**Background**

Universities and survey contractors want a small ground vehicle that carries their instruments along a planned route. They buy one at a time, each for a different payload. A small workshop will build it to order, about 50 a year. The product is an autonomous four-wheel rover that finds its way by satellite and can also be driven by hand transmitter.

**Goals**

- Carry 11.3 kg of instruments, fixed anywhere along at least 450 mm of the top without drilling.
- Drive at 0.9 m/s or more on the level, for an hour on short grass.
- Turn on the spot with full payload, on grass and on paving.
- Give the satellite receiver and compass a clear place above the electronics; it must stand a 150 N push from the front.
- Let a bystander stop all drives from above, away from the wheels; the stop must stay latched.
- Allow charging, and the removal of a wheel, without opening the body.

**Constraints**

- Fit a load space 800 mm long, 650 mm wide and 450 mm high.
- Weigh less than 30 kg without payload, so that two people can lift it.
- Clear the ground by at least 80 mm under the body.
- Run on 24 V from rechargeable batteries that customers can replace from ordinary stock.
- Survive a drop off a kerb onto two wheels with payload, taken as three times the weight.
- Work outdoors in dry weather on grass, gravel and paving.
- Cost no more than 2,000 euros in parts and labour, with no tooling that 50 a year can't repay.

**Design reasoning**

**1. What the brief asks of each wheel**

I take 22.2 kg for the rover and 11.3 kg for the payload, 33.5 kg in all. On average each wheel then carries 33.5 × 9.81 / 4 = 82 N. The kerb drop gives 33.5 × 9.81 / 2 × 3 = 493 N, so I design for 500 N at a wheel.

**2. Steer by skidding, with a motor at each wheel**

A steered axle can't turn on the spot. It also costs width: tyres of this size swung 30 degrees, inside the 650 mm limit, leave only about 300 mm between them for the body. So the wheels stay straight, and the two sides run at different speeds.

Track is 490 mm and wheelbase 457 mm. On concrete of friction 0.65, a loaded turn needs 0.65 × 82 N × 0.68 × 0.127 m = 4.6 N m a wheel, or 4.7 with its rolling resistance; 0.68 is the share of the friction that acts along the wheel. One motor a side with a chain would need 9 N m. The chosen 42 mm planetary gearmotor bears 5.3 N m for a moment and 1.8 N m for good. Four of them do the work without chains.

At 78 rpm a 254 mm tyre runs at π × 0.254 × 78 / 60 = 1.04 m/s, so the wheel needs no further reduction.

**3. Keep the wheel's load off the gearbox**

The gearbox bears about 80 N sideways on its shaft. A bearing at the tub's wall would lie 58 mm from the tyre's middle and 47 mm from the gearbox's load point. The gearbox would then take 58 / 47 = 1.2 times the wheel's load: about 100 N standing and 600 N in the drop.

Instead, a housing reaches 49 mm out from the wall into the wheel's dish. Its 6002-2RS bearing sits 15.5 mm from the tyre's middle and 89.5 mm from the gearbox's load point. The gearbox takes 15.5 / 89.5 = 0.17 of the load:

- 14 N standing.
- About 75 N in a turn at the motors' current limit: 44 N sideways at the tyre × 127 / 89.5, plus the 14 N.
- 87 N for the moment of the drop.

With only one bearing to an axle, gearbox and housing must be in line. One 25.02 mm bore through a milled mount centres both. The tub's holes leave 0.5 mm all round, so its folds don't disturb that line.

**4. A shallow tub sets the clearance**

Two opposed drives fix the tub's width: motor and mount take 182.5 mm a side, with 6 mm between the encoder caps, inside 3 mm walls. That makes 377 mm.

The two 12 V 8 Ah batteries measure 151 × 65 × 94 mm. Standing up, they would need a tub 29 mm deeper, and the clearance would fall from 94 to 65 mm. They lie on their sides under a strap, 4 mm below the cover.

Tub and cover are 3 mm 5052 sheet. In steel of that thickness they would add about 9 kg and pass the 30 kg limit.

**5. Slotted rails on top, the receiver above them**

A grid of tapped holes fixes the pitch for every customer. Two 1 inch T-slot rails, 530 mm long and 254 mm apart, take nuts anywhere. The payload bends the cover between its side walls by about 0.7 mm, or 2 mm in a threefold shock, inside the 4 mm over the strap. A 2 mm cover would move about 7 mm and strike it.

The receiver stands on a bent strip 183 mm above the rails. A single post in the middle of the deck would stand where the autopilot goes; the strip spans it. It is 76 mm wide in the direction of the push, which stresses its legs by only about 5 MPa.

**6. Supply, stop and current limits**

- Power runs through a 20 A fuse, the latching mushroom switch on the deck and a power module to a 2 × 20 A driver. One diode of a rectifier lets the motors feed back into the batteries while the switch is open.
- Each side's two motors share a channel. A board with a current sensor for each motor lets the driver cut back at 3.3 A, or at 1.4 A averaged over a minute. At 1.8 N m an ampere above 0.4 A idle, those are 5.2 and 1.8 N m.
- The charge socket has its own 5 A fuse and diode, so its contacts are dead and a reversed charger is blocked.
- The front motors' leads run in clips beside the batteries. The two looms at the breakout board have 8 and 7 ways, so they can't be swapped. Three deck leads pass a 25 mm hole with a slit grommet.

**7. Making, at 50 a year**

The cost aim rules out castings and pressings of our own.

- Tub, cover, cover brackets, bridge, battery strap: laser-cut and folded 5052. The tub's corners and brackets are TIG welded. The bridge's foot holes lie close to a bend and are drilled after folding.
- Motor mounts: milled 6061-T6, open on top for the cutter and for the set screws.
- Bearing housings: turned 6061-T6, with seat and ring groove in one chucking.
- Axles and hub flanges: turned S355, keyed together; the axles are black zinc plated, the hubs powder coated.
- Rails: sawn 6063-T6 profile, anodised.
- Battery pad and strap liners: laser-cut self-adhesive foam.
- Breakout and current boards: two-layer FR4.
- Bought: gearmotors, bearings, split rims, solid foam 3.00-4 tyres, batteries, driver, autopilot, receivers, radio, switch, connectors and fasteners.

**8. Assembly and service**

1. Press the nuts into the loose cover brackets, weld these into the tub, then press in studs and standoffs and fit the rear wall's aerial.
2. Screw each gearmotor to its mount on the bench and set it on its floor studs.
3. Build axle, bearing and housing as a unit and slide it in through the wall. Tighten housing screws, mount nuts and, from above, the axle's two set screws.
4. Fit the side wall's panel parts, driver and boards; strap down the batteries and plug in the wiring.
5. Bolt up tyre, rim and hub on the bench. Fit each wheel with one M10 lock nut, to 15 N m.
6. Build the deck aside, rest it on its front lip, connect the switch, pass the three leads up and bolt it down. Then fit the grommet and plug the leads into the autopilot.

A wheel comes off by its axle nut with the cover on. The four wheel bolts also hold the rim shut. Air in the tyre would have to be let out before they are undone, or the rim could burst apart. That is easily forgotten, so the tyres are solid foam ones of the same size, which roll a little harder. Taken at 0.4 kg a litre, each weighs about 1.06 kg, 0.22 kg more than an air-filled tyre with its tube.

**9. Check against the brief**

| Target | Verdict |
|---|---|
| Payload 11.3 kg, 450 mm of fixing length | Payload met as drawn; the wider tub that the brakes need lets the cover bend further, so its 4 mm over the strap must be checked again. Fixing length met for the nuts alone: on the rails' tops the bridge's feet leave 530 − 76 = 454 mm, in stretches of 298 and 156 mm; rails of 508 mm would leave only 432. The outer side slots are free over the full 530 mm. Missed for a flat instrument across both rails: between them the autopilot's cube stands 9 mm above their tops, and its whip aerial 44 mm. Both must find a place below the tops, with their leads |
| 0.9 m/s | Met: 1.04 m/s at rated speed |
| One hour on grass | To be tested, with foam tyres and brakes fitted. At a rolling resistance of 0.1 the motors draw 4 × (1.04 / 1.8 + 0.4) = 3.9 A from 8 Ah, of which a one-hour discharge yields only about 5 |
| Turn on the spot, loaded | Met with the payload centred, on paving up to a friction of about 0.7 and on grass, where rolling takes 1.0 N m, up to (5.2 − 1.0) / (82 × 0.68 × 0.127) = 0.6; missed on grippier ground, where it must steer in wide arcs. On paving with a friction of 1.0 the gearmotors must bear 82 × 0.68 × 0.127 + 0.1 = 7.2 N m and 0.73 × 82 × 127 / 89.5 + 14 = 99 N sideways, and more, still to be worked out, with a heavier rover or the payload at one end; the driver's current limits must rise with them |
| Receiver, 150 N push | Met from the front: about 5 MPa in the legs and 150 × 183 / (2 × 56) = 245 N on each M6 foot bolt. The receiver stands clear, above all else drawn; the compass's two steel screws must become brass |
| Latched stop from above | Missed wherever an instrument covers the switch, though it latches; its knob is about 130 mm from the nearest tyre. It must go on a post behind the rear wall, as high as the bridge, where no instrument covers it. The post's stiffness, its hold on the 3 mm wall and the way of its leads into the tub have to be worked out |
| Charging and wheel removal with the body closed | Met: the socket is in the side wall, in the 457 − 254 = 203 mm between the tyres, and the axle nut is outside |
| 800 × 650 × 450 mm | Met as drawn: about 711 × 571 × 402 mm. Brakes and stronger gearmotors widen it, and have 650 − 571 = 79 mm in all, still to be checked |
| Under 30 kg | Met on the 22.2 kg design mass; a sum of the pieces comes nearer 24 kg, so weigh the first. The changes below must add less than 30 − 24 = 6 kg, still to be checked |
| 80 mm clearance | Met: 94 mm |
| 24 V, ordinary batteries | Met: two 12 V batteries of the common 151 × 65 × 94 mm size, in series |
| Kerb drop | Missed by the sum: the gearbox sees 87 N for a moment against its 80 N, 90 N if the rover weighs 24 kg, and 105 N if the changes bring it to 30 kg. The stronger gearmotors must bear that. The tub's 3 mm wall round the bearing housing has to be worked out, then the drop tested |
| Dry weather, grass, gravel and paving | Met for dry weather; see the turning limit. Gravel is to be tested: the lasting 1.8 N m overcomes a rolling resistance up to 1.8 / (82 × 0.127) = 0.17 |
| 2,000 euros | Not costed; parts and labour have to be priced before release. Folded sheet, bought wheels and gearmotors, and sawn profile serve it |

I accept these weak spots:

- The cover has no gasket and the autopilot stands in the open, so rain stops work.
- There is no brake; the rover rolls on after a stop and may creep on a slope. This one I don't accept: the rear motors need spring-applied brakes that close when the switch opens, on a contact of their own, as rolling motors keep the driver's supply live. They need a wider tub and track; their torque has to be worked out.
- The axle's 7.7 mm thread relief bears less than an M10 bolt, hence the 15 N m limit.
- Current sensors, encoders and breakout board take up to 93 mA of the driver's 100 mA supply; the true draw has to be measured on the first boards.

**10. It can still roll away or hide its stop**

The model that follows has none of these changes yet. Brakes, wider tub and track, switch post, stronger gearmotors, the autopilot's new place, the compass's brass screws, and the sums and tests still open hold up its release.

design.py (build123d, millimetres) builds the pieces and their assembly, and ends with product, the parts list, where each made piece names the folder of its shop programs. Its other words: bodies: what moves as one, the first standing still; joins: how the copies of a body hold; joints: a tree, each at 0 in the pose drawn; flexible: thin and springy; couples: gears, screws, belts and cables; rolls: how it runs on the floor; cables: drawn only; order: each copy with the way it comes from, and how far; show: about six seconds of the product at work; along: threaded on before the wire is fixed; carries: the load of its use; yearly: how many are made in a year; spec: the ratings, loads, sizes and flows of such a product; drives: what moves each axis; tools: tool points with their payload. Part 1 of 3:

FILE: design.py
"""Autonomous GPS rover: four driven wheels on a welded aluminium tub, steered by skidding."""

import math

from build123d import *


# ---- Axes. x runs across the body, the front is -y.
# Left and right are named as seen from in front, with right at +x. The autopilot counts them the other way: its left throttle drives the wheels at +x.
TYRE_R = 127
AXLE_Z = TYRE_R
TRACK = 490
WHEELBASE = 457
WHEEL_RPM = 78
GEAR_RATIO = 84
RATED_TORQUE, PEAK_TORQUE = 1.8, 5.3  # N m, what the gearbox bears for good and for a moment
STAGE_RATIO = GEAR_RATIO ** (1 / 3)  # three like planetary stages

# ---- Sheet
SHEET = 3
BEND_R = 4
BEND_OUT = BEND_R + SHEET
CLEAR = {3: 3.4, 4: 4.5, 5: 5.5, 6: 6.6, 8: 9}
CLINCH = (8.7, 11, 4)  # shank, body and height of a self-clinching nut M6
CLINCH_SHANK = 0.9

# ---- Cover
DECK = 175
COVER_W, COVER_L, LIP_H = 381, 567, 30
COVER_CORNER = 3
COVER_BOLT_X, COVER_BOLT_Y = 166.5, 130
COVER_BOLT_HOLE = 7  # coarse, for nuts that sit in welded brackets
GROMMET_Y, GROMMET_HOLE = 130, 25  # behind the autopilot; it passes the deck loom's plug, 22 across its corners
GROMMET_WAYS = ((2.5, 2), (-3, 1.5), (0, -3.5))  # deck loom, power lead, serial lead
SWITCH_AT = (56, 180)  # the stop switch, behind the bridge's right leg
SWITCH_KEY = (3.2, 24.1)  # width of the keyway in a 22 mm control's hole, and the size over it, to IEC 60947-5-1

# ---- Tub
TUB_W, TUB_L, TUB_H = 377, 559, 78
TUB_TOP = DECK - SHEET
TUB_Z = TUB_TOP - TUB_H
FLOOR = TUB_Z + SHEET
END_WALL_H = TUB_H - 2  # clears the cover's bend
CORNER_GAP = 0.2
WALL_OUT = TUB_W / 2
WALL_IN = WALL_OUT - SHEET
AXLE_HOLE, FLOAT_HOLE = 26, 6  # 0.5 all round the spigot and the M5 screws: the tub carries the drives and does not align them
PANEL_Z, AERIAL_X = 133, -20
CHARGE_Y, FUSE_Y, CHARGE_FUSE_Y = 0, 38, 72  # in the left wall, the socket midway between the tyres
CHARGE_D, FUSE_D, SWITCH_D, AERIAL_D = 16, 15, 22, 10
PANEL_PLAY = 0.3

# ---- Cover brackets
BRACKET_W, BRACKET_REACH, BRACKET_DROP = 30, 32, 26

# ---- Rails: 1 inch T-slot profile, 10 series
RAIL, RAIL_L, RAIL_X = 25.4, 530, 127  # the bridge's feet leave 454 of the length free
SLOT_W, SLOT_LIP, SLOT_ROOM, RAIL_CORE, RAIL_WEB, RAIL_BORE = 6.5, 2.2, 14.3, 9, 2.2, 5.2
RAIL_CORNER, RAIL_LINE, RAIL_LINE_AT = 1.5, 0.8, 8
RAIL_TOP = DECK + RAIL
RAIL_SCREW_Y = (-200, 30, 200)
SLOT_NUT_L, SLOT_NUT_W, SLOT_NUT_T = 20, 12, 5

# ---- Bridge
BRIDGE_Y, BRIDGE_W, BRIDGE_H = 71, 76, 183
BRIDGE_SPAN, BRIDGE_FOOT, BRIDGE_ANGLE = 281, 25, 67
BRIDGE_CORNER, BRIDGE_BOLT_PITCH = 3, 56
BRIDGE_RUN = (BRIDGE_H - SHEET) / math.tan(math.radians(BRIDGE_ANGLE))
BRIDGE_KNEE = BRIDGE_SPAN / 2 - BRIDGE_FOOT
BRIDGE_TOP = RAIL_TOP + BRIDGE_H
WASHER_T = 1.6

# ---- Gearmotor: 42 mm planetary gearbox, four M4 on a 35 mm circle, 8 mm shaft with a flat
MOTOR_X = 130
GEARBOX_D, GEARBOX_L, GEARBOX_NOSE = 42, 46, 12
PILOT_D, PILOT_H = 25, 2
FACE_PCD, FACE_THREAD = 35, 9
SHAFT_D, SHAFT_L, SHAFT_FLAT, FLAT_L = 8, 20, 3, 15
RING_D, SUN_D, PLANET_D, PLANET_W, CARRIER_D, STAGE_L = 33, 9.8, 11.5, 7, 29, 10
SUN_PIN, END_PLAY, RUN_PLAY = 3, 0.1, 0.04
CAN_D, CAN_L, CAN_END, FLUX_RING_D, ARMATURE_D, ROTOR_SHAFT = 43, 65, 4, 45, 28, 5
CAP_L, MAGNET_AT, MAGNET_R, HALL_AT = 16, 5, 10, 11.5
MOTOR_BACK = GEARBOX_L + CAN_L
TAG_PITCH, TAG_TOP, TAG_AT = 16, 25, MOTOR_BACK - 2
ENCODER_SOCKET_AT, ENCODER_SOCKET_TOP = MOTOR_BACK + CAP_L / 2, 23

# ---- Motor mount
MOUNT_L, MOUNT_W, MOUNT_TOP, MOUNT_FOOT = WALL_IN - MOTOR_X, 55, 22, AXLE_Z - FLOOR
MOUNT_WALL, MOUNT_FLANGE, MOUNT_CORNER, MOUNT_RELIEF = 4, 10, 8, BEND_R + 1
MOUNT_BORE, KEY_HOLE = PILOT_D + 0.02, 7.5  # one bore centres the gearbox's pilot and the housing's spigot
MOUNT_STUD_AT, MOUNT_STUD_PITCH = 25, 32
HOUSING_SCREW_PITCH, HOUSING_THREAD = (40, 34), 15
LEAD_IN = 0.4

# ---- Hub, keyed to the axle by a parallel key DIN 6885 A 4 x 4 x 12
RIM_T, HUB_T, HUB_D = 2, 4, 88
HUB_X = TRACK / 2 - RIM_T - HUB_T
HUB_BORE, HUB_NOSE_D, HUB_NOSE_L = 12, 19, 5
HUB_PILOT_D, HUB_PILOT_L, HUB_PLAY = 24, 7, 0.3
HUB_END = HUB_X + HUB_T + HUB_PILOT_L
KEY_W, KEY_L, KEY_SEAT, KEYWAY_TO = 4, 12, 3.5, 7.8  # the last two from the axis
KEY_SEAT_W = KEY_W - 0.02  # P9

# ---- Axle bearing 6002-2RS in its housing, behind a retaining ring DIN 472 32 x 1.2
# The one bearing lies inside the wheel's dish, 15.5 from the tyre's middle and 89.5 from the gearbox's load point. The gearbox, which bears 80 N,
# takes 0.17 of the wheel's load: 14 N standing loaded, 75 N in a turn at the current limit, and 87 N for the moment of a 500 N shock.
BEARING_BORE, BEARING_D, BEARING_W, INNER_RING_D = 15, 32, 9, 20.4
BEARING_X = HUB_X - HUB_NOSE_L - BEARING_W
SEAT_D, SEAT_FLOOR, SEAL_WINDOW = BEARING_D - 0.01, BEARING_X - WALL_OUT, 28  # K7
CLIP_GROOVE_D, CLIP_GROOVE_W, CLIP_LAND, CLIP_T, CLIP_W, CLIP_GAP, CLIP_LUG = 33.7, 1.3, 2.2, 1.2, 3.2, 14, 2.2
HOUSING_D, HOUSING_T, NOSE_D, NOSE_FILLET = 64, 5, 40, 1
HOUSING_L = SEAT_FLOOR + BEARING_W + CLIP_GROOVE_W + CLIP_LAND
SPIGOT_D, SPIGOT_H, SPIGOT_BORE = PILOT_D - 0.01, 9, 20

# ---- Axle; its lengths run from the bored end
AXLE_X, AXLE_D, AXLE_CHAMFER = MOTOR_X + 3.5, 18, 0.5
WAIST_D, WAIST_FROM, WAIST_TO, WAIST_RUN = 14, 24, 82, 5
JOURNAL_D, JOURNAL_AT = BEARING_BORE + 0.01, BEARING_X - AXLE_X  # k5
HUB_SEAT_D, HUB_SEAT_AT = HUB_BORE - 0.02, JOURNAL_AT + BEARING_W - 0.5  # journal and seat end short, so that the nut clamps hub and inner ring
THREAD_D, THREAD_PITCH, THREAD_AT, THREAD_L, RELIEF_D, RELIEF_L = 10, 1.5, HUB_END - 1 - AXLE_X, 16, 7.7, 2.5
AXLE_L, KEY_AT = THREAD_AT + THREAD_L, (HUB_SEAT_AT + THREAD_AT) / 2
AXLE_BORE_L, AXLE_DRILL, AXLE_DRILL_L = 18, 7.8, 19
DRILL_POINT = 0.3  # of the diameter
SET_SCREW, DRIVE_SCREW_L, DRIVE_SCREWS = 5, 6, (7, 14)
AXLE_WASHER = (10.5, 20, 2)

# ---- Wheel: 3.00-4 tyre on a split rim
BOLT_PCD = 71
LOCK_WASHER = (8.2, 14.8, 2)  # DIN 127, pressed flat under each nut
BEAD_R, RIM_R = 50.8, 62.5
RIM_LINE = [(HUB_PILOT_D / 2 + HUB_PLAY / 2, RIM_T / 2), (BEAD_R - RIM_T / 2, RIM_T / 2), (BEAD_R - RIM_T / 2, 21.5), (60, 24.5), (RIM_R - RIM_T / 2, 29.5)]
CROWN_R, CROWN_ANGLE = 46, 51
WALL_WIDEST, WALL_ROOT = (90, 39.5), (RIM_R, 28.5)
BEAD_LINE = [WALL_ROOT, (60.7, 23.6), (53, 21.4), (BEAD_R - 0.2, 19), (BEAD_R - 0.2, 11)]
TREAD_PITCHES, TREAD_ROW, TREAD_DEPTH = 34, 13, 3  # rows lie 13 degrees apart over the crown
GROOVE_L, GROOVE_W, SHOULDER_GAP = 13.4, 5.2, 10
OUTER_ROW, SIPE, SIPE_PITCH, SIPE_ANGLE = 3, (1.2, 5), 2.6, 46
WALL_RINGS, WALL_RING_PITCH, WALL_RING_H = 5, 2.4, 0.7
RIM_RIB_AT = 5  # along the wall from its root
VENTS, VENT_D, VENT_H, VENT_AT = 10, 1.4, 2.5, (11, 20)  # the mould's vents leave two rings of nibs on each wall
VALVE_AT, VALVE_D, VALVE_NOTCH = 35, 6.4, 9  # the bought rim's opening for a valve stays empty

# ---- Batteries, 12 V 8 Ah, on their sides
BATTERY_L, BATTERY_H, BATTERY_T, BATTERY_Y = 151, 94, 65, -75
PAD_T, PAD_SQUEEZE, PAD_MARGIN = 6, 2, 5  # soft sponge, 15 kPa at this squeeze: 380 N against the strap
BATTERY_Z = FLOOR + PAD_T - PAD_SQUEEZE
BLADE_W, BLADE_T, BLADE_L = 6.35, 0.8, 9
POST_PITCH, POST_AT, POST_H, LID_H, BATTERY_EDGE = 45, 62, 5, 12, 3
RECEPTACLE_L, RECEPTACLE_GAP = 20, 2
STRAP_T, STRAP_R, STRAP_W, STRAP_FOOT = 2, 2, 60, 24
STRAP_PLAY = 5.5  # on each side, filled by foam: batteries 2 over their size go in
STRAP_H = BATTERY_Z + BATTERY_T + STRAP_T - FLOOR
STRAP_LEG = BATTERY_H + STRAP_PLAY
STRAP_STUD_X, STRAP_STUD_PITCH = STRAP_LEG + 15, 36
TONGUE_W, TONGUE_DROP, TONGUE_ROOT, STRAP_CORNER = 40, 16, 6, 4
TONGUE_REACH = BATTERY_L / 2 + STRAP_PLAY
LINER_H = TONGUE_DROP - STRAP_T - STRAP_R

# ---- Electrics in the tub
DRIVER, DRIVER_Y, DRIVER_PLATE_T, DRIVER_H = 70, 95, 2, 19
DRIVER_HOLES, TERMINAL_PITCH, TERMINAL_Z = (62, 40), 8, 9
TERMINALS, TERMINAL_DEPTH, DRIVER_PARTS_H = 6, 10, 14
CAPACITOR_Y, CAPACITOR_PITCH, SWITCHES_Y, SWITCHES_PITCH = -12, 14, 9, (11, 13)
POWER_MODULE, POWER_MODULE_AT = (22, 40, 12), (-40, 36)
RECTIFIER, RECTIFIER_H, RECTIFIER_BLADES, RECTIFIER_AT = 28.5, 8, 16, (-68, 100)
RADIO, RADIO_AT, RADIO_SOCKET_Y = (28, 44, 8), (-105, 155), -17
TAPE_T = 1
BOARD_L, BOARD_W, BOARD_T, BOARD_CORNER, BOARD_AT = 76, 56, 1.6, 3, (110, 143)
BOARD_HOLES, BOARD_HOLE_D, STANDOFF_D, STANDOFF_L = (66, 46), 3.2, 4.2, 10
BOARD_Z = TUB_Z + STANDOFF_L
ENCODER_SOCKETS = [(12, -19), (-12, -19), (12, 19), (-12, 19)]  # in the order of the wheels
LOOM_SOCKETS = [(18, 0), (-18, 0)]  # to the driver, to the autopilot
LOOM_WAYS, DECK_LOOM_WAYS = 8, 7  # unlike, so that their plugs can't be swapped
CURRENT_BOARD_AT, SENSOR_SOCKET = (90, 66), 6  # the same outline, turned a quarter; ways of the socket in its middle
MOTOR_SOCKET_PITCH, MOTOR_SOCKET_ROW = 23, 18  # a row for each side: front motor, driver, rear motor
VH_PITCH, VH_SOCKET, VH_SOCKET_H, VH_PLUG_H = 3.96, (7.9, 8.5), 3.2, 13  # JST VH connectors
VH_PIN, VH_TAIL, VH_HOLE = 1.14, 3.7, 1.7
XH_PITCH, XH_SOCKET_H, XH_DEPTH, XH_PLUG_H = 2.5, 7, 5, 8  # JST XH connectors
CLIP_X, CLIP_Y = 135, (-125, -15)
DSUB_W, DSUB_MOUTH, DSUB_HOOD, DSUB_T = 39, 6, 36, 16  # 15-pin D-sub
JACK_PITCH, JACK_KNOB = 33.3, (2.8, 10)
PLUG_GRIP = 0.04  # a plug is so much thicker than its socket
SWITCH_DEPTH, SWITCH_BLADES, SWITCH_THROW, SWITCH_THREAD = 28, 11, 4, 12
BEZEL_D, BEZEL_H, KNOB_D, KNOB_H, KNOB_STEM_D, KNOB_STEM_L = 28, 9, 30, 12, 14, 16
FUSE_DEPTH, FUSE_BLADES, CHARGE_DEPTH, CHARGE_PINS, BULKHEAD_DEPTH, PANEL_NUT_T = 43, 9, 20, 6, 12, 2.5
CHARGE_FLANGE_T, CHARGE_NOSE, CAP_WALL = 2, 7, 2
AERIAL_FOOT_D, AERIAL_OUT, AERIAL_H, AERIAL_TIP_D = 13, 17, 107, 7  # it stands 65 above the deck, behind the bridge's right leg

# ---- Electrics on the deck
CARRIER_W, CARRIER_L, CARRIER_H, CARRIER_AT = 44, 94, 16, (2, 35)
CUBE, CUBE_H, CUBE_Y = 38, 17, 2
GH_W, GH_DEPTH, GH_PLUG_H, GH_PLUG_L = 4.4, 3, 7, 11  # JST GH connectors
GPS_SOCKET, POWER_SOCKET, RADIO_SOCKET = (-9, -27), (-8, 41), (8, 41)
SPARE_SOCKETS = [(-12, -42, 11), (0, -42, 9), (11, -42, 9), (-12, -34.5, 11), (1, -34.5, 11), (11, -34.5, 4), (3, -27, 8), (14, -27, 10)]
CASE_SCREW_Y, CASE_SCREW_Z, CASE_SCREW_D, CASE_SCREW_H = (-40, 38), 7, 3.2, 1
WHIP_AT, WHIP_L, WHIP_LEAN = (18, -41), 54, 9
SERVO_PLUG_L, SERVO_PLUG_H, SERVO_DEPTH, SERVO_PITCH, SERVO_Z = 14, 7.6, 5, 2.54, 5.5
LOOM_PLUG_X, RC_PLUG_X = -2, 14
SERVO_RAIL = [(LOOM_PLUG_X, 8), (RC_PLUG_X, 1)]
RECEIVER_W, RECEIVER_L, RECEIVER_H, RECEIVER_AT = 26, 47, 11, (-79, 76)
RECEIVER_HEAD_L, RECEIVER_HEAD_H, RECEIVER_PLUG_Y, RECEIVER_PLUG_Z, RECEIVER_LEADS = 14, 14, 16, 9, 12
SLEEVE_D, SLEEVE_L, SLEEVE_NECK, DIPOLE_L = 5.8, 32, 4, 66
DECK_AERIAL_AT, DECK_AERIAL_TURN, SLOT_AERIAL_Y = (-64, -16), -27, 78
PUCK_Y, PUCK_D, PUCK_H, PUCK_FOOT_D, PUCK_FOOT_H, PUCK_SCREW_PITCH = 88, 68, 16, 30, 2.5, 18
PUCK_RIM, PUCK_CROWN_D, SLIT_L, SLIT_W, SLIT_DEPTH = (4, 11), 32, 12, 1.2, 0.6
PUCK_THREAD = 9

# ---- Cables: outside diameters, and the lanes and heights of their runs in the tub
POWER_WIRE, CHARGE_WIRE, MOTOR_WIRE, FINE_WIRE = 3.6, 2.4, 2, 1.2
LOOM_CABLE, SIGNAL_CABLE, THIN_CABLE, RIBBON_CORE = 4.4, 3.4, 2.4, 2
STUB, WIRE_PITCH, FREE_BEND = 15, 3, 60
RUN_Z, MID_Z, MOTOR_WIRE_Z, HIGH_Z = FLOOR + 6, 135, TUB_TOP - 12, TUB_TOP - 6
FRONT_MOTOR_LANE, REAR_MOTOR_LANE, ENCODER_LANE = CLIP_X - 8, 50, CLIP_X + 4
ARCH_Z, LOOP_Y, LOOP_Z = 130, 70, 148  # over the boards' plugs; the deck leads' slack
PAST_MOTOR_Y, FLOOR_RUN_Y, CROSS_Y, TERMINAL_Y = 190, 155, 12, DRIVER_Y - DRIVER / 2

UP, DOWN, REARWARD = (0, 0, 1), (0, 0, -1), (0, 1, 0)
BASE = (Align.CENTER, Align.CENTER, Align.MIN)
TOP = (Align.CENTER, Align.CENTER, Align.MAX)
SIDES = (1, -1)


# ---- Sketches that several pieces share

def strip(points, thickness, radius):
    """The section of a bent strip, from the corners of its middle line and its inside radius."""
    with BuildSketch(mode=Mode.PRIVATE) as section:
        with BuildLine():
            FilletPolyline(*points, radius=radius + thickness / 2)
        trace(line_width=thickness)
    return section.sketch


def channel(width, height):
    """A U of 3 mm sheet, to its outside sizes, standing on its web."""
    half = (width - SHEET) / 2
    return strip([(-half, height), (-half, SHEET / 2), (half, SHEET / 2), (half, height)], SHEET, BEND_R)


def axle_openings():
    """What a side wall has round one axle: the spigot's hole and four screw holes."""
    with BuildSketch(mode=Mode.PRIVATE) as openings:
        Circle(AXLE_HOLE / 2)
        with GridLocations(*HOUSING_SCREW_PITCH, 2, 2):
            Circle(FLOAT_HOLE / 2)
    return openings.sketch


def floor_openings():
    """Holes for flush studs and standoffs."""
    with BuildSketch(mode=Mode.PRIVATE) as openings:
        with Locations(*STRAP_STUDS, *MOUNT_STUDS, RECTIFIER_AT):
            Circle(5 / 2)
        with Locations(*DRIVER_STUDS):
            Circle(3 / 2)
        with Locations(*STANDOFFS):
            Circle(STANDOFF_D / 2)
    return openings.sketch


def cover_openings():
    with BuildSketch(mode=Mode.PRIVATE) as openings:
        with Locations(*COVER_BOLTS):
            Circle(COVER_BOLT_HOLE / 2)
        with Locations(*RAIL_SCREWS):
            Circle(CLEAR[6] / 2)
        with Locations((0, GROMMET_Y)):
            Circle(GROMMET_HOLE / 2)
        with Locations(SWITCH_AT):
            Circle((SWITCH_D + PANEL_PLAY) / 2)
            Rectangle(SWITCH_KEY[0], SWITCH_KEY[1] - (SWITCH_D + PANEL_PLAY) / 2, align=(Align.CENTER, Align.MIN))
    return openings.sketch


def grid(centre, pitch):
    return [(centre[0] + sx * pitch[0] / 2, centre[1] + sy * pitch[1] / 2) for sx in SIDES for sy in SIDES]


STRAP_STUDS = grid((0, BATTERY_Y), (2 * STRAP_STUD_X, STRAP_STUD_PITCH))
DRIVER_STUDS = grid((0, DRIVER_Y), DRIVER_HOLES)
MOUNT_STUDS = [(side * (MOTOR_X + MOUNT_STUD_AT), (end * WHEELBASE + k * MOUNT_STUD_PITCH) / 2) for end in (-1, 1) for side in SIDES for k in SIDES]
STANDOFFS = grid(BOARD_AT, BOARD_HOLES) + grid(CURRENT_BOARD_AT, BOARD_HOLES[::-1])
MOTOR_SOCKETS = [(k * MOTOR_SOCKET_PITCH, -side * MOTOR_SOCKET_ROW) for side in SIDES for k in (-1, 0, 1)]
COVER_BOLTS = grid((0, 0), (2 * COVER_BOLT_X, 2 * COVER_BOLT_Y))
BRIDGE_BOLTS = grid((0, BRIDGE_Y), (2 * RAIL_X, BRIDGE_BOLT_PITCH))
RAIL_SCREWS = [(side * RAIL_X, y) for side in SIDES for y in RAIL_SCREW_Y]
PUCK_SCREWS = [(side * PUCK_SCREW_PITCH / 2, PUCK_Y) for side in SIDES]
PANEL_HOLES = [(CHARGE_Y, CHARGE_D + PANEL_PLAY), (FUSE_Y, FUSE_D + PANEL_PLAY), (CHARGE_FUSE_Y, FUSE_D + PANEL_PLAY)]


# ---- Sheet pieces

def make_tub():
    """Four walls folded up from the floor; the end walls lap the side walls, and the corners are TIG welded."""
    # The bend reliefs at the floor's corners stay open as drains
    with BuildPart() as tub:
        with BuildSketch(Plane.XZ):
            add(channel(TUB_W, TUB_H))
        extrude(amount=TUB_L / 2 - BEND_OUT, both=True)
        with BuildSketch(Plane.YZ):
            add(channel(TUB_L, END_WALL_H))
        extrude(amount=TUB_W / 2 - BEND_OUT, both=True)
        with Locations((0, 0, BEND_OUT)):
            with GridLocations(TUB_W - SHEET, 0, 2, 1):
                Box(SHEET, TUB_L - 2 * (SHEET + CORNER_GAP), TUB_H - BEND_OUT, align=BASE)
            with GridLocations(0, TUB_L - SHEET, 1, 2):
                Box(TUB_W, SHEET, END_WALL_H - BEND_OUT, align=BASE)
        with BuildSketch(Plane.YZ):
            with Locations(*[(end * WHEELBASE / 2, AXLE_Z - TUB_Z) for end in SIDES]):
                add(axle_openings())
        extrude(amount=WALL_OUT, both=True, mode=Mode.SUBTRACT)
        with BuildSketch(Plane.YZ):
            for y, d in PANEL_HOLES:
                with Locations((y, PANEL_Z - TUB_Z)):
                    Circle(d / 2)
        extrude(amount=-WALL_OUT, mode=Mode.SUBTRACT)
        with BuildSketch(Plane.XZ):  # the telemetry aerial's stem in the rear wall
            with Locations((AERIAL_X, PANEL_Z - TUB_Z)):
                Circle((AERIAL_D + PANEL_PLAY) / 2)
        extrude(amount=-TUB_L / 2, mode=Mode.SUBTRACT)
        with BuildSketch():
            add(floor_openings())
        extrude(amount=SHEET, mode=Mode.SUBTRACT)
    return tub.part


def make_cover_bracket():
    """An angle welded inside the side wall, flush with its top."""
    with BuildPart() as bracket:
        with BuildSketch(Plane.XZ):
            add(strip([(-BRACKET_REACH, -SHEET / 2), (-SHEET / 2, -SHEET / 2), (-SHEET / 2, -BRACKET_DROP)], SHEET, BEND_R))
        extrude(amount=BRACKET_W / 2, both=True)
        fillet(bracket.edges().filter_by(Axis.Z).group_by(Axis.X)[0], COVER_CORNER)
        with Locations((COVER_BOLT_X - WALL_IN, 0)):
            Hole(CLINCH[0] / 2)
    return bracket.part


def make_cover():
    """The deck, with a lip turned down over each end wall."""
    with BuildPart() as cover:
        with BuildSketch(Plane.YZ):
            add(channel(COVER_L, LIP_H), rotation=180)
        extrude(amount=COVER_W / 2, both=True)
        fillet(cover.edges().filter_by(Axis.Y).group_by(Axis.Z)[0], COVER_CORNER)
        with BuildSketch():
            add(cover_openings())
        extrude(amount=-SHEET, mode=Mode.SUBTRACT)
    return cover.part


def make_bridge():
    half = [(BRIDGE_SPAN / 2, SHEET / 2), (BRIDGE_KNEE, SHEET / 2), (BRIDGE_KNEE - BRIDGE_RUN, BRIDGE_H - SHEET / 2)]
    with BuildPart() as bridge:
        with BuildSketch(Plane.XZ):
            add(strip(half + [(-x, z) for x, z in half[::-1]], SHEET, BEND_R))
        extrude(amount=BRIDGE_W / 2, both=True)
        uprights = bridge.edges().filter_by(Axis.Z).group_by(Axis.X)
        fillet(uprights[0] + uprights[-1], BRIDGE_CORNER)
        with Locations(*[(x, y - BRIDGE_Y) for x, y in BRIDGE_BOLTS]):
            Hole(CLEAR[6] / 2)
        with Locations(*[(x, y - BRIDGE_Y) for x, y in PUCK_SCREWS]):
            Hole(CLEAR[3] / 2)
    return bridge.part


def make_battery_strap():
    """A hat over both batteries; two tongues keep them from sliding fore and aft."""
    leg, roof, reach = STRAP_LEG + STRAP_T / 2, STRAP_H - STRAP_T / 2, TONGUE_REACH + STRAP_T / 2
    half = [(STRAP_LEG + STRAP_FOOT, STRAP_T / 2), (leg, STRAP_T / 2), (leg, roof)]
    with BuildPart() as strap:
        with BuildSketch(Plane.XZ):
            add(strip(half + [(-x, z) for x, z in half[::-1]], STRAP_T, STRAP_R))
        extrude(amount=STRAP_W / 2, both=True)
        with BuildSketch(Plane.YZ):
            add(strip([(-reach, STRAP_H - TONGUE_DROP), (-reach, roof), (reach, roof), (reach, STRAP_H - TONGUE_DROP)], STRAP_T, STRAP_R))
        extrude(amount=TONGUE_W / 2, both=True)
        uprights = strap.edges().filter_by(Axis.Z)
        fillet(uprights.filter_by_position(Axis.Y, -STRAP_W / 2, STRAP_W / 2).filter_by_position(Axis.X, -TONGUE_W, TONGUE_W), TONGUE_ROOT)
        uprights = strap.edges().filter_by(Axis.Z).group_by(Axis.X)
        fillet(uprights[0] + uprights[-1], STRAP_CORNER)
        with GridLocations(2 * STRAP_STUD_X, STRAP_STUD_PITCH, 2, 2):
            Hole(CLEAR[5] / 2)
    return strap.part


def make_battery_pad():
    with BuildPart() as pad:
        with BuildSketch():
            RectangleRounded(2 * (BATTERY_H - PAD_MARGIN), BATTERY_L - 2 * PAD_MARGIN, PAD_MARGIN)
        extrude(amount=PAD_T)
    return pad.part


def make_strap_liner():
    """Foam inside each of the strap's legs and tongues."""
    with BuildPart() as liner:
        with BuildSketch():
            RectangleRounded(TONGUE_W, LINER_H, STRAP_R)
        extrude(amount=PAD_T)
    return liner.part


# ---- Sawn, milled and turned pieces

def rail_section():
    half, under_lip, floor = RAIL / 2, RAIL / 2 - SLOT_LIP, RAIL_CORE / 2
    web = RAIL_WEB / math.sqrt(2)
    flank = [(half, SLOT_W / 2), (under_lip, SLOT_W / 2), (under_lip, SLOT_ROOM / 2), (SLOT_ROOM / 2 + web, SLOT_ROOM / 2), (floor, floor - web)]
    with BuildSketch(mode=Mode.PRIVATE) as section:
        RectangleRounded(RAIL, RAIL, RAIL_CORNER)
        Circle(RAIL_BORE / 2, mode=Mode.SUBTRACT)
        with PolarLocations(0, 4):
            Polygon(*flank, *[(u, -v) for u, v in flank[::-1]], align=None, mode=Mode.SUBTRACT)
            with Locations((half, RAIL_LINE_AT), (half, -RAIL_LINE_AT)):
                RegularPolygon(RAIL_LINE / 2, 4, mode=Mode.SUBTRACT)
    return section.sketch


def make_rail():
    with BuildPart() as rail:
        with BuildSketch(Plane.XZ):
            add(rail_section())
        extrude(amount=RAIL_L / 2, both=True)
    return rail.part


def make_motor_mount():
    """An open box in the corner of floor and side wall: z = 0 bears on the gearbox's face, +y is up."""
    with BuildPart() as mount:
        with Locations((0, -MOUNT_FOOT)):
            Box(MOUNT_W, MOUNT_FOOT + MOUNT_TOP, MOUNT_L, align=(Align.CENTER, Align.MIN, Align.MIN))
        chamfer(mount.edges().filter_by(Axis.X).group_by(Axis.Y)[0].sort_by(Axis.Z)[-1], MOUNT_RELIEF)  # clears the tub's bend
        Hole(MOUNT_BORE / 2)
        chamfer(mount.edges().filter_by(GeomType.CIRCLE), LEAD_IN)
        with BuildSketch(Plane.XZ.offset(-MOUNT_TOP)):
            with Locations((0, MOUNT_WALL)):
                RectangleRounded(MOUNT_W - 2 * MOUNT_WALL, MOUNT_L - MOUNT_WALL - MOUNT_FLANGE, MOUNT_CORNER, align=(Align.CENTER, Align.MIN))
        extrude(amount=MOUNT_TOP + MOUNT_FOOT - MOUNT_WALL, mode=Mode.SUBTRACT)
        with PolarLocations(FACE_PCD / 2, 4, 45):
            Hole(CLEAR[4] / 2)
        with Locations((0, 0, MOUNT_L)):
            with PolarLocations(FACE_PCD / 2, 4, 45):  # the gearmotor's screws and their driver pass here
                Hole(KEY_HOLE / 2, MOUNT_L / 2)
            with GridLocations(*HOUSING_SCREW_PITCH, 2, 2):
                Hole(5 / 2, HOUSING_THREAD)
        with BuildSketch(Plane.XZ.offset(MOUNT_FOOT)):
            with Locations((0, MOUNT_STUD_AT)), GridLocations(MOUNT_STUD_PITCH, 0, 2, 1):
                Circle(FLOAT_HOLE / 2)
        extrude(amount=-MOUNT_WALL, mode=Mode.SUBTRACT)
    return mount.part


def make_bearing_housing():
    """Its spigot passes the wall and centres in the motor mount; its nose carries the bearing out into the wheel."""
    with BuildPart() as housing:
        Cylinder(HOUSING_D / 2, HOUSING_T, align=BASE)
        chamfer(housing.edges().filter_by(GeomType.CIRCLE), LEAD_IN)
        Cylinder(NOSE_D / 2, HOUSING_L, align=BASE)
        fillet(housing.edges().filter_by(GeomType.CIRCLE).filter_by_position(Axis.Z, HOUSING_T, HOUSING_T).sort_by(SortBy.RADIUS)[0], NOSE_FILLET)
        Cylinder(SPIGOT_D / 2, SPIGOT_H, align=TOP)
        Hole(SPIGOT_BORE / 2)
        with Locations((0, 0, HOUSING_L)):
            Hole(SEAL_WINDOW / 2, HOUSING_L - HOUSING_T)
            Hole(SEAT_D / 2, HOUSING_L - SEAT_FLOOR)
        ends = housing.edges().group_by(Axis.Z)
        chamfer(ends[0] + ends[-1], LEAD_IN)
        with Locations((0, 0, SEAT_FLOOR + BEARING_W)):
            Cylinder(CLIP_GROOVE_D / 2, CLIP_GROOVE_W, align=BASE, mode=Mode.SUBTRACT)
        with GridLocations(*HOUSING_SCREW_PITCH, 2, 2):
            Hole(CLEAR[5] / 2)
    return housing.part


def make_axle():
    """Bored for the gearbox's 8 mm shaft, whose flat its two set screws bear on; the key lies in line with them."""
    body, waist = AXLE_D / 2, WAIST_D / 2
    steps = [(JOURNAL_D, JOURNAL_AT, HUB_SEAT_AT), (HUB_SEAT_D, HUB_SEAT_AT, THREAD_AT), (RELIEF_D, THREAD_AT, THREAD_AT + RELIEF_L), (THREAD_D, THREAD_AT + RELIEF_L, AXLE_L)]
    with BuildPart() as axle:
        with BuildSketch(Plane.XZ) as section:
            Polygon((SHAFT_D / 2, 0), (body, 0), (body, WAIST_FROM), (waist, WAIST_FROM + WAIST_RUN), (waist, WAIST_TO - WAIST_RUN), (body, WAIST_TO), (body, JOURNAL_AT),
                    *[(d / 2, z) for d, *ends in steps for z in ends], (0, AXLE_L), (0, AXLE_DRILL_L + DRILL_POINT * AXLE_DRILL),
                    (AXLE_DRILL / 2, AXLE_DRILL_L), (AXLE_DRILL / 2, AXLE_BORE_L), (SHAFT_D / 2, AXLE_BORE_L), align=None)
            for corner in ((SHAFT_D / 2, 0), (body, 0), (JOURNAL_D / 2, HUB_SEAT_AT), (HUB_SEAT_D / 2, THREAD_AT)):
                chamfer(section.vertices().sort_by_distance(corner)[0], AXLE_CHAMFER)
            chamfer(section.vertices().sort_by_distance((THREAD_D / 2, AXLE_L))[0], (THREAD_D - RELIEF_D) / 2)
        revolve()
        with BuildSketch(Plane.XZ.offset(-KEY_SEAT)):
            with Locations((0, KEY_AT)):
                SlotOverall(KEY_L, KEY_SEAT_W, rotation=90)
        extrude(amount=-KEY_W, mode=Mode.SUBTRACT)
        with Locations(*[Pos(0, 0, z) * Rot(-90, 0, 0) for z in DRIVE_SCREWS]):
            Cylinder(SET_SCREW / 2, AXLE_D, align=BASE, mode=Mode.SUBTRACT)
    return axle.part


def make_hub_flange():
    """Its nose bears on the bearing's inner ring alone, and its pilot centres the rim."""
    with BuildPart() as hub:
        Cylinder(HUB_D / 2, HUB_T, align=BASE)
        Cylinder(HUB_PILOT_D / 2, HUB_T + HUB_PILOT_L, align=BASE)
        Cylinder(HUB_NOSE_D / 2, HUB_NOSE_L, align=TOP)
        Hole(HUB_BORE / 2)
        ends = hub.edges().group_by(Axis.Z)
        chamfer(ends[0] + ends[-1], LEAD_IN)
        with BuildSketch():
            Rectangle(KEY_W, KEYWAY_TO, align=(Align.CENTER, Align.MIN))
        extrude(amount=HUB_T + HUB_PILOT_L, both=True, mode=Mode.SUBTRACT)
        with PolarLocations(BOLT_PCD / 2, 4, 45):
            Hole(CLEAR[8] / 2)
    return hub.part


def bare_board():
    with BuildPart() as board:
        with BuildSketch():
            RectangleRounded(BOARD_L, BOARD_W, BOARD_CORNER)
        extrude(amount=BOARD_T)
        with GridLocations(*BOARD_HOLES, 2, 2):
            Hole(BOARD_HOLE_D / 2)
    return board.part


def make_breakout_board():
    """Joins driver, encoders and autopilot, and pulls up the Hall outputs."""
    return bare_board()


def make_current_board():
    """Shares each of the driver's channels between its two motors, through a current sensor for each."""
    with BuildPart() as board:
        add(bare_board())
        with Locations(*MOTOR_SOCKETS), GridLocations(0, VH_PITCH, 1, 2):
            Hole(VH_HOLE / 2)
    return board.part


# ---- Wheel, bought

def make_rim_half():
    with BuildPart() as rim:
        with BuildSketch(Plane.XZ):
            add(strip(RIM_LINE, RIM_T, RIM_T))
        revolve()
        with PolarLocations(BOLT_PCD / 2, 4, 45):
            Hole(CLEAR[8] / 2)
        with BuildSketch():
            with Locations((0, -(VALVE_AT + BEAD_R + VALVE_NOTCH) / 2)):
                SlotCenterToCenter(BEAD_R + VALVE_NOTCH - VALVE_AT, VALVE_NOTCH + 2, rotation=90)
        extrude(amount=VALVE_D, mode=Mode.SUBTRACT)
    return rim.part


def on_crown(angle, depth=0):
    """Radius and height of a point under the tread, so many degrees from the tyre's middle."""
    a = math.radians(angle)
    return TYRE_R - CROWN_R + (CROWN_R - depth) * math.cos(a), (CROWN_R - depth) * math.sin(a)


def make_tyre():
    """Solid foam. Crossed grooves in staggered rows leave diamond blocks that are tied at their sides."""
    def tread_plane(angle):
        r, z = on_crown(angle, TREAD_DEPTH)
        return Plane((r, 0, z), x_dir=(0, 1, 0), z_dir=Vector(1, 0, 0).rotate(Axis.Y, -angle))

    with BuildPart() as pitch:
        for row in range(-OUTER_ROW, OUTER_ROW + 1):
            with BuildSketch(Rot(0, 0, row % 2 * 180 / TREAD_PITCHES) * tread_plane(row * TREAD_ROW).location):
                for turn in (45, -45):
                    Rectangle(GROOVE_L, GROOVE_W, rotation=turn)
                if abs(row) == OUTER_ROW:  # the outer grooves run out between the shoulder blocks
                    with Locations((0, math.copysign(SHOULDER_GAP * 0.8, row))):
                        Rectangle(SHOULDER_GAP, SHOULDER_GAP + 4)
            extrude(amount=2 * TREAD_DEPTH)
        for side in SIDES:  # two sipes in each shoulder block
            with BuildSketch(tread_plane(side * SIPE_ANGLE).offset(TREAD_DEPTH - 1)):
                with GridLocations(SIPE_PITCH, 0, 2, 1):
                    Rectangle(*SIPE)
            extrude(amount=TREAD_DEPTH)
    with BuildPart() as tyre:
        with BuildSketch(Plane.XZ):
            with BuildLine():
                ThreePointArc(on_crown(-CROWN_ANGLE), on_crown(0), on_crown(CROWN_ANGLE))
                walls = [ThreePointArc(on_crown(side * CROWN_ANGLE), *[(r, side * z) for r, z in (WALL_WIDEST, WALL_ROOT)]) for side in SIDES]
                Polyline(*BEAD_LINE, *[(r, -z) for r, z in BEAD_LINE[::-1]])
            make_face()
            with Locations(*[wall @ ((k + 1) * WALL_RING_PITCH / wall.length) for wall in walls for k in range(WALL_RINGS)]):
                RegularPolygon(WALL_RING_H, 4)
            with Locations(*[wall @ (1 - RIM_RIB_AT / wall.length) for wall in walls]):
                RegularPolygon(WALL_RING_H, 4)
            Rectangle(2 * BEAD_R + 2, 2 * BEAD_LINE[-1][1], mode=Mode.SUBTRACT)
        revolve()
        with PolarLocations(0, TREAD_PITCHES):
            add(pitch.part, mode=Mode.SUBTRACT)
        for ring, along in enumerate(VENT_AT):
            with PolarLocations(0, VENTS, ring * 180 / VENTS), Locations(*[Plane.XZ.from_local_coords(wall @ (1 - along / wall.length)) for wall in walls]):
                Cylinder(VENT_D / 2, 2 * VENT_H)
    return tyre.part


def make_bearing_outer():
    """The outer ring, with balls and seals drawn as one recessed band."""
    with BuildPart() as ring:
        add(make_ring(INNER_RING_D + RUN_PLAY, BEARING_D, BEARING_W))
        chamfer(ring.edges().filter_by(GeomType.CIRCLE).group_by(SortBy.RADIUS)[-1], LEAD_IN)
        with Locations((0, 0, 0), (0, 0, BEARING_W)):
            Cylinder(SEAL_WINDOW / 2, 2 * LEAD_IN, mode=Mode.SUBTRACT)
    return ring.part


def make_bearing_inner():
    with BuildPart() as ring:
        add(make_ring(BEARING_BORE, INNER_RING_D, BEARING_W))
        chamfer(ring.edges().filter_by(GeomType.CIRCLE).group_by(SortBy.RADIUS)[0], LEAD_IN)
    return ring.part


def make_retaining_ring():
    """As it sits in its groove, with two eyes for the pliers."""
    with BuildPart() as ring:
        with BuildSketch():
            Circle(CLIP_GROOVE_D / 2)
            Circle(CLIP_GROOVE_D / 2 - CLIP_W, mode=Mode.SUBTRACT)
            Rectangle(CLIP_GAP, CLIP_GROOVE_D, align=(Align.CENTER, Align.MIN), mode=Mode.SUBTRACT)
            eye = CLIP_GROOVE_D / 2 - CLIP_W
            with Locations((0, math.sqrt(eye ** 2 - (CLIP_GAP / 2) ** 2))), GridLocations(CLIP_GAP, 0, 2, 1):
                Circle(CLIP_LUG)
                Circle(CLIP_LUG / 2, mode=Mode.SUBTRACT)
        extrude(amount=CLIP_T)
    return ring.part


def make_axle_key():
    with BuildPart() as key:
        with BuildSketch():
            SlotOverall(KEY_L, KEY_W, rotation=90)
        extrude(amount=KEY_W)
    return key.part


# ---- Gearmotor, bought: z = 0 is the gearbox's face, +y is up. Teeth are drawn as pitch circles

def make_gearbox_housing():
    with BuildPart() as housing:
        Cylinder(GEARBOX_D / 2, GEARBOX_L, align=TOP)
        Cylinder(PILOT_D / 2, PILOT_H, align=BASE)
        chamfer(housing.edges().group_by(Axis.Z)[-1], LEAD_IN)
        Hole((SHAFT_D + RUN_PLAY) / 2)
        with Locations((0, 0, -GEARBOX_NOSE)):
            Cylinder(RING_D / 2, 3 * STAGE_L, align=TOP, mode=Mode.SUBTRACT)
        with PolarLocations(FACE_PCD / 2, 4, 45):
            Hole(4 / 2, FACE_THREAD)
    return housing.part


def planet_carrier():
    """A carrier with its three planets, hanging under z = 0."""
    with BuildPart() as carrier:
        with Locations((0, 0, -END_PLAY)):
            Cylinder(CARRIER_D / 2, STAGE_L - PLANET_W - END_PLAY, align=TOP)
        with Locations((0, 0, PLANET_W - STAGE_L)):
            Cylinder((SUN_PIN + RUN_PLAY) / 2, 2, align=BASE, mode=Mode.SUBTRACT)
            with PolarLocations((RING_D + SUN_D) / 4, 3, 90):
                Cylinder(PLANET_D / 2, PLANET_W - END_PLAY, align=TOP)
    return carrier.part


def sun():
    with BuildPart() as pinion:
        Cylinder(SUN_D / 2, PLANET_W - END_PLAY, align=BASE)
        Cylinder(SUN_PIN / 2, PLANET_W + 1.8, align=BASE)
    return pinion.part


def make_planet_stage():
    """The carrier of the first or second stage, which bears the next stage's sun."""
    with BuildPart() as stage:
        add(planet_carrier())
        with Locations((0, 0, -END_PLAY)):
            add(sun())
    return stage.part


def make_gearbox_output():
    with BuildPart() as output:
        with Locations((0, 0, SHAFT_L)):
            Cylinder((SHAFT_D - 0.02) / 2, SHAFT_L + GEARBOX_NOSE + END_PLAY, align=TOP)
        chamfer(output.edges().group_by(Axis.Z)[-1], LEAD_IN)
        with Locations((0, SHAFT_FLAT, SHAFT_L)):
            Box(SHAFT_D, SHAFT_D, FLAT_L, align=(Align.CENTER, Align.MIN, Align.MAX), mode=Mode.SUBTRACT)
        with Locations((0, 0, PILOT_H + END_PLAY)):  # retaining ring
            Cylinder(SHAFT_D / 2 + 2, 0.8, align=BASE)
        with Locations((0, 0, -GEARBOX_NOSE)):
            add(planet_carrier())
    return output.part


def make_motor_case():
    """Can, flux ring, two magnets, end bells and the two solder tags."""
    middle = -GEARBOX_L - CAN_L / 2 + CAN_END
    with BuildPart() as case:
        with Locations((0, 0, -GEARBOX_L)):
            Cylinder(CAN_D / 2, CAN_L, align=TOP)
        with Locations((0, 0, -GEARBOX_L - CAN_END)):
            Cylinder(CAN_D / 2 - 2, CAN_L - 2 * CAN_END, align=TOP, mode=Mode.SUBTRACT)
        with BuildSketch(Plane.XY.offset(middle)):
            Circle(FLUX_RING_D / 2)
            Circle(ARMATURE_D / 2 + 0.5, mode=Mode.SUBTRACT)
            Rectangle(CAN_D - 6, 8, mode=Mode.SUBTRACT)
        extrude(amount=CAN_L / 2 - 3 * CAN_END, both=True)
        Hole((ROTOR_SHAFT + RUN_PLAY) / 2, MOTOR_BACK)
        with Locations(*[(side * TAG_PITCH / 2, TAG_TOP, -TAG_AT) for side in SIDES]):
            Box(4, 7, BLADE_T, align=(Align.CENTER, Align.MAX, Align.CENTER))
    return case.part


def make_motor_rotor():
    """Pinion, shaft, armature, commutator and the encoder's magnet disc."""
    pinion = -GEARBOX_NOSE - 3 * STAGE_L
    with BuildPart() as rotor:
        with Locations((0, 0, pinion)):
            Cylinder(ROTOR_SHAFT / 2, MOTOR_BACK + pinion + 10, align=TOP)
            add(Pos(0, 0, END_PLAY / 2) * sun())
            Cylinder(ROTOR_SHAFT / 2, PLANET_W / 2, align=BASE)
        with Locations((0, 0, -GEARBOX_L - CAN_END - END_PLAY)):
            Cylinder(6, CAN_L - 2 * (CAN_END + END_PLAY), align=TOP)
        with Locations((0, 0, -GEARBOX_L - CAN_L / 2 + CAN_END)):
            Cylinder(ARMATURE_D / 2, CAN_L - 6 * CAN_END)
        with Locations((0, 0, -MOTOR_BACK - MAGNET_AT)):
            Cylinder(MAGNET_R, 3, align=TOP)
    return rotor.part


def make_encoder_board():
    """Two Hall sensors a quarter turn apart, beside the magnet disc."""
    with BuildPart() as board:
        Cylinder(CAN_D / 2 - 3, BOARD_T, align=TOP)
        Hole(ROTOR_SHAFT)
        with PolarLocations(HALL_AT, 2, 180, 180):
            Box(1.5, 4, 8, align=TOP)
    return board.part


def make_encoder_cap():
    with BuildPart() as cap:
        Cylinder(CAN_D / 2, CAP_L, align=TOP)
        fillet(cap.edges().group_by(Axis.Z)[0], 2)
        Cylinder(CAN_D / 2 - 1.5, CAP_L - 1.5, align=TOP, mode=Mode.SUBTRACT)
        with Locations(Pos(0, ENCODER_SOCKET_TOP - XH_SOCKET_H, -CAP_L / 2) * Rot(-90, 0, 0)):
            Box(*xh_size(4), XH_SOCKET_H, align=BASE)
            with Locations((0, 0, XH_SOCKET_H - XH_DEPTH)):
                add(make_xh_plug(4, 0), mode=Mode.SUBTRACT)
    return cap.part


# ---- Connectors, bought

def xh_size(ways):
    return (ways + 1) * XH_PITCH, 5.8


def make_xh_plug(ways, grip=PLUG_GRIP):
    """Two ribs key it in its socket."""
    length, width = xh_size(ways)
    with BuildPart() as plug:
        Box(length - 1.8 + grip, width - 1.8 + grip, XH_PLUG_H, align=BASE)
        with Locations((0, width / 2 - 0.9)), GridLocations((ways - 1) * XH_PITCH, 0, 2, 1):
            Box(1, 1, XH_PLUG_H, align=BASE)
    return plug.part


def make_xh_socket(ways):
    with BuildPart() as socket:
        Box(*xh_size(ways), XH_SOCKET_H, align=BASE)
        with Locations((0, 0, XH_SOCKET_H - XH_DEPTH)):
            add(make_xh_plug(ways, 0), mode=Mode.SUBTRACT)
    return socket.part


def make_vh_socket():
    """Two square pins, and the wall that keys the plug and takes its latch."""
    with BuildPart() as socket:
        Box(*VH_SOCKET, VH_SOCKET_H, align=BASE)
        with Locations((0, VH_SOCKET[1] / 2)):
            Box(VH_PITCH, 1.5, 3 * VH_SOCKET_H, align=(Align.CENTER, Align.MAX, Align.MIN))
        with Locations((0, 0, -VH_TAIL)), GridLocations(VH_PITCH, 0, 2, 1):
            Box(VH_PIN, VH_PIN, VH_TAIL + 3 * VH_SOCKET_H, align=BASE)
    return socket.part


def make_vh_plug():
    with BuildPart() as plug:
        with Locations((0, -0.8)):
            Box(VH_SOCKET[0], VH_SOCKET[1] - 1.6, VH_PLUG_H, align=BASE)
        with GridLocations(VH_PITCH, 0, 2, 1):
            Box(VH_PIN - PLUG_GRIP, VH_PIN - PLUG_GRIP, 2 * VH_SOCKET_H + 1, align=BASE, mode=Mode.SUBTRACT)
    return plug.part


def make_gh_plug(grip=PLUG_GRIP):
    with BuildPart() as plug:
        Box(GH_PLUG_L - 1.2, GH_W - 1.2 + grip, GH_PLUG_H, align=BASE)
        with Locations((0, 0, GH_PLUG_H)):
            Box(GH_PLUG_L + 1, GH_W, 2, align=TOP)
    return plug.part


def make_servo_plug(ways, grip=PLUG_GRIP):
    with BuildPart() as plug:
        Box(ways * SERVO_PITCH, SERVO_PLUG_H + grip, SERVO_PLUG_L, align=BASE)
    return plug.part


def make_receptacle():
    """An insulated crimp receptacle for a 6.35 mm blade."""
    with BuildPart() as receptacle:
        with BuildSketch():
            RectangleRounded(9, 4.6, 1)
        extrude(amount=RECEPTACLE_L / 2)
        with Locations((0, 0, RECEPTACLE_L / 2)):
            Cylinder(3, RECEPTACLE_L / 2, align=BASE)
        Box(BLADE_W, BLADE_T - PLUG_GRIP, BLADE_L - RECEPTACLE_GAP, align=BASE, mode=Mode.SUBTRACT)
    return receptacle.part


def dsub_shell(grow):
    """The mouth of a 15-pin D-sub."""
    with BuildSketch(mode=Mode.PRIVATE) as mouth:
        Trapezoid(24.6 + 2 * grow, 7.8 + 2 * grow, 80)
        fillet(mouth.vertices(), 2)
    return mouth.sketch


def make_driver_plug():
    """With its hood, and the knobs of its two thumbscrews."""
    with BuildPart() as plug:
        with BuildSketch():
            add(dsub_shell(0.8))
            add(dsub_shell(-PLUG_GRIP / 2), mode=Mode.SUBTRACT)
        extrude(amount=DSUB_MOUTH)
        with BuildSketch(Plane.XY.offset(DSUB_MOUTH)):
            RectangleRounded(DSUB_W, DSUB_T, 2)
        extrude(amount=DSUB_HOOD)
        with Locations((0, 0, DSUB_MOUTH + DSUB_HOOD)), GridLocations(JACK_PITCH, 0, 2, 1):
            Cylinder(*JACK_KNOB, align=BASE)
    return plug.part

# ---- Supply and controls in the tub, bought

def make_battery():
    """Drawn lying: its foot is at x = 0, its lid looks along +x, its blades along +y."""
    with BuildPart() as battery:
        with BuildSketch(Plane.YZ):
            RectangleRounded(BATTERY_L, BATTERY_T, BATTERY_EDGE)
        extrude(amount=BATTERY_H)
        fillet(battery.edges().group_by(Axis.X)[-1], BATTERY_EDGE / 2)
        with BuildSketch(Plane.YZ.offset(BATTERY_H - LID_H)):  # the lid's seam
            RectangleRounded(BATTERY_L + 1, BATTERY_T + 1, BATTERY_EDGE)
            RectangleRounded(BATTERY_L - 1, BATTERY_T - 1, BATTERY_EDGE, mode=Mode.SUBTRACT)
        extrude(amount=1, mode=Mode.SUBTRACT)
        with Locations(*[(BATTERY_H, POST_AT, side * POST_PITCH / 2) for side in SIDES]):
            Box(POST_H + BLADE_T / 2, 3, BLADE_W, align=(Align.MIN, Align.MAX, Align.CENTER))
            with Locations((POST_H, 0, 0)):
                Box(BLADE_T, BLADE_L, BLADE_W, align=(Align.CENTER, Align.MIN, Align.CENTER))
    return battery.part


def make_driver_plate():
    with BuildPart() as plate:
        with BuildSketch():
            RectangleRounded(DRIVER, DRIVER, 3)
        extrude(amount=DRIVER_PLATE_T)
        with GridLocations(*DRIVER_HOLES, 2, 2):
            Hole(CLEAR[3] / 2)
    return plate.part


def make_driver_board():
    """Six screw terminals in front, the bridges and capacitors between, a 15-pin D-sub behind."""
    with BuildPart() as board:
        with Locations((0, 0, DRIVER_PLATE_T)):
            Box(TERMINALS * TERMINAL_PITCH, DRIVER, BOARD_T, align=BASE)
            with Locations((0, (TERMINAL_DEPTH - DRIVER) / 2)):
                Box(TERMINALS * TERMINAL_PITCH, TERMINAL_DEPTH, DRIVER_PARTS_H, align=BASE)
            with Locations((0, DRIVER / 2 - 4)):
                Box(DSUB_W, 8, DRIVER_PARTS_H, align=BASE)
            with Locations((0, CAPACITOR_Y)), GridLocations(CAPACITOR_PITCH, 0, 3, 1):
                Cylinder(5, DRIVER_PARTS_H, align=BASE)
            with Locations((0, SWITCHES_Y)), GridLocations(*SWITCHES_PITCH, 4, 2):
                Box(8, 9, 4, align=BASE)
        with Locations((0, (TERMINAL_DEPTH - DRIVER) / 2, DRIVER_PLATE_T + DRIVER_PARTS_H)), GridLocations(TERMINAL_PITCH, 0, TERMINALS, 1):
            Hole(2.2, 2)
        with BuildSketch(Plane.XZ.offset(-DRIVER / 2)):
            with Locations((0, TERMINAL_Z)):
                add(dsub_shell(0), rotation=180)
        extrude(amount=-DSUB_MOUTH)
    return board.part


def make_driver_case():
    with BuildPart() as case:
        with Locations((0, 1, DRIVER_PLATE_T)):
            Box(TERMINALS * TERMINAL_PITCH + 3, DRIVER - 18, DRIVER_H - DRIVER_PLATE_T, align=BASE)
            Box(TERMINALS * TERMINAL_PITCH, DRIVER, DRIVER_H - DRIVER_PLATE_T - 1.5, align=BASE, mode=Mode.SUBTRACT)
    return case.part


def make_power_module():
    with BuildPart() as module:
        Box(*POWER_MODULE, align=BASE)
        fillet(module.edges().filter_by(Axis.Y), 2)
        with Locations((0, 0, POWER_MODULE[2] - GH_DEPTH)):
            add(make_gh_plug(0), mode=Mode.SUBTRACT)
    return module.part


def make_rectifier():
    """Plus and minus lie on one diagonal, the two inputs on the other."""
    with BuildPart() as rectifier:
        with BuildSketch():
            RectangleRounded(RECTIFIER, RECTIFIER, 2)
        extrude(amount=RECTIFIER_H)
        Hole(CLEAR[5] / 2)
        with Locations((0, 0, RECTIFIER_H)), GridLocations(RECTIFIER_BLADES, RECTIFIER_BLADES, 2, 2):
            Box(BLADE_W, BLADE_T, BLADE_L, align=BASE)
    return rectifier.part


def make_radio():
    """The radio module on its adapter board."""
    with BuildPart() as radio:
        Box(*RADIO[:2], BOARD_T, align=BASE)
        with Locations((0, 5)):
            Box(RADIO[0] - 4, RADIO[1] - 14, RADIO[2], align=BASE)
        with Locations((0, RADIO_SOCKET_Y)):
            Box(GH_PLUG_L, GH_W, BOARD_T + GH_DEPTH + 1, align=BASE)
            with Locations((0, 0, BOARD_T + 1)):
                add(make_gh_plug(0), mode=Mode.SUBTRACT)
    return radio.part


def make_tape(width, length):
    with BuildPart() as tape:
        Box(width - 4, length - 4, TAPE_T, align=BASE)
    return tape.part


def make_cable_clip():
    with BuildPart() as clip:
        Box(28, 20, 2, align=BASE)
        with BuildSketch(Plane.XZ):
            with Locations((0, 6.5)):
                RectangleRounded(26, 11, 3)
                RectangleRounded(23, 8, 1.5, mode=Mode.SUBTRACT)
        extrude(amount=3, both=True)
    return clip.part


# Panel parts: z = 0 is the outer face of the wall or the deck.

def make_switch_body():
    """A rib under its bezel lies in the cover's keyway."""
    with BuildPart() as body:
        Cylinder(BEZEL_D / 2, BEZEL_H, align=BASE)
        chamfer(body.edges().group_by(Axis.Z)[-1], 1)
        Cylinder(SWITCH_D / 2, SWITCH_DEPTH, align=TOP)
        Box(SWITCH_KEY[0] - PANEL_PLAY, SWITCH_KEY[1] - SWITCH_D / 2 - PANEL_PLAY, SHEET - 1, align=(Align.CENTER, Align.MIN, Align.MAX))
        with Locations((0, 0, BEZEL_H)):
            Hole((KNOB_STEM_D + RUN_PLAY) / 2, KNOB_STEM_L)
        with Locations((0, 0, -SWITCH_DEPTH)), GridLocations(0, SWITCH_BLADES, 1, 2):
            Box(BLADE_W, BLADE_T, BLADE_L, align=TOP)
    return body.part


def make_switch_knob():
    """Struck, it latches down and opens the switch; it is pulled up to start."""
    with BuildPart() as knob:
        Cylinder(KNOB_D / 2, KNOB_H, align=BASE)
        fillet(knob.edges().group_by(Axis.Z)[-1], KNOB_H / 2)
        chamfer(knob.edges().group_by(Axis.Z)[0], KNOB_H / 4)
        Cylinder(KNOB_STEM_D / 2, KNOB_STEM_L, align=TOP)
    return knob.part


def make_fuse_holder():
    with BuildPart() as holder:
        Cylinder(FUSE_D / 2, FUSE_DEPTH, align=TOP)
        Cylinder(FUSE_D / 2 + 2, 3, align=BASE)
        with BuildSketch():
            RegularPolygon(FUSE_D / 2, 12)
        extrude(amount=12)
        with Locations((0, 0, -FUSE_DEPTH)), GridLocations(0, FUSE_BLADES, 1, 2):
            Box(BLADE_W, BLADE_T, BLADE_L, align=TOP)
    return holder.part


def make_charge_socket():
    """Its contacts are recessed sockets; a groove keys the charger's plug."""
    with BuildPart() as socket:
        Cylinder(CHARGE_D / 2, CHARGE_DEPTH - 5, align=TOP)
        Cylinder(CHARGE_D / 2 + 1.5, CHARGE_FLANGE_T, align=BASE)
        Cylinder(CHARGE_D / 2, CHARGE_NOSE, align=BASE)
        with GridLocations(0, CHARGE_PINS, 1, 2):
            Cylinder(1.25, CHARGE_DEPTH, align=TOP)
        with Locations((0, 0, CHARGE_NOSE)):
            with GridLocations(0, CHARGE_PINS, 1, 2):
                Hole(1.25, 9)
            with Locations((CHARGE_D / 2, 0)):
                Hole(1.5, 5)
    return socket.part


def make_charge_cap():
    """Stretched over the socket's nose, with a tab to pull it by."""
    deep = CHARGE_NOSE - CHARGE_FLANGE_T
    with BuildPart() as cap:
        Cylinder(CHARGE_D / 2 + CAP_WALL, deep + CAP_WALL, align=BASE)
        with Locations((0, -CHARGE_D / 2, deep)):
            Cylinder(CHARGE_D / 3, CAP_WALL, align=BASE)
        Cylinder(CHARGE_D / 2 - 0.2, deep, align=BASE, mode=Mode.SUBTRACT)
    return cap.part


def make_telemetry_aerial():
    """An upright whip on a right-angle foot with a threaded stem; -y is up."""
    with BuildPart() as aerial:
        Cylinder(AERIAL_FOOT_D / 2, AERIAL_OUT + AERIAL_FOOT_D / 2, align=BASE)
        fillet(aerial.edges().group_by(Axis.Z)[-1], 1)
        with Locations(Pos(0, 0, AERIAL_OUT) * Rot(90, 0, 0)):
            Cone(AERIAL_D / 2, AERIAL_TIP_D / 2, AERIAL_H, align=BASE)
        fillet(aerial.edges().group_by(Axis.Y)[0], AERIAL_TIP_D / 3)
        Cylinder(AERIAL_D / 2, BULKHEAD_DEPTH, align=TOP)
    return aerial.part


# ---- Electrics on the deck, bought

ALL_SOCKETS = [*SPARE_SOCKETS, *[(*at, GH_PLUG_L) for at in (GPS_SOCKET, POWER_SOCKET, RADIO_SOCKET)]]
CASE_SCREWS = [Pos(side * CARRIER_W / 2, y, CASE_SCREW_Z) * Rot(0, side * 90, 0) for side in SIDES for y in CASE_SCREW_Y]
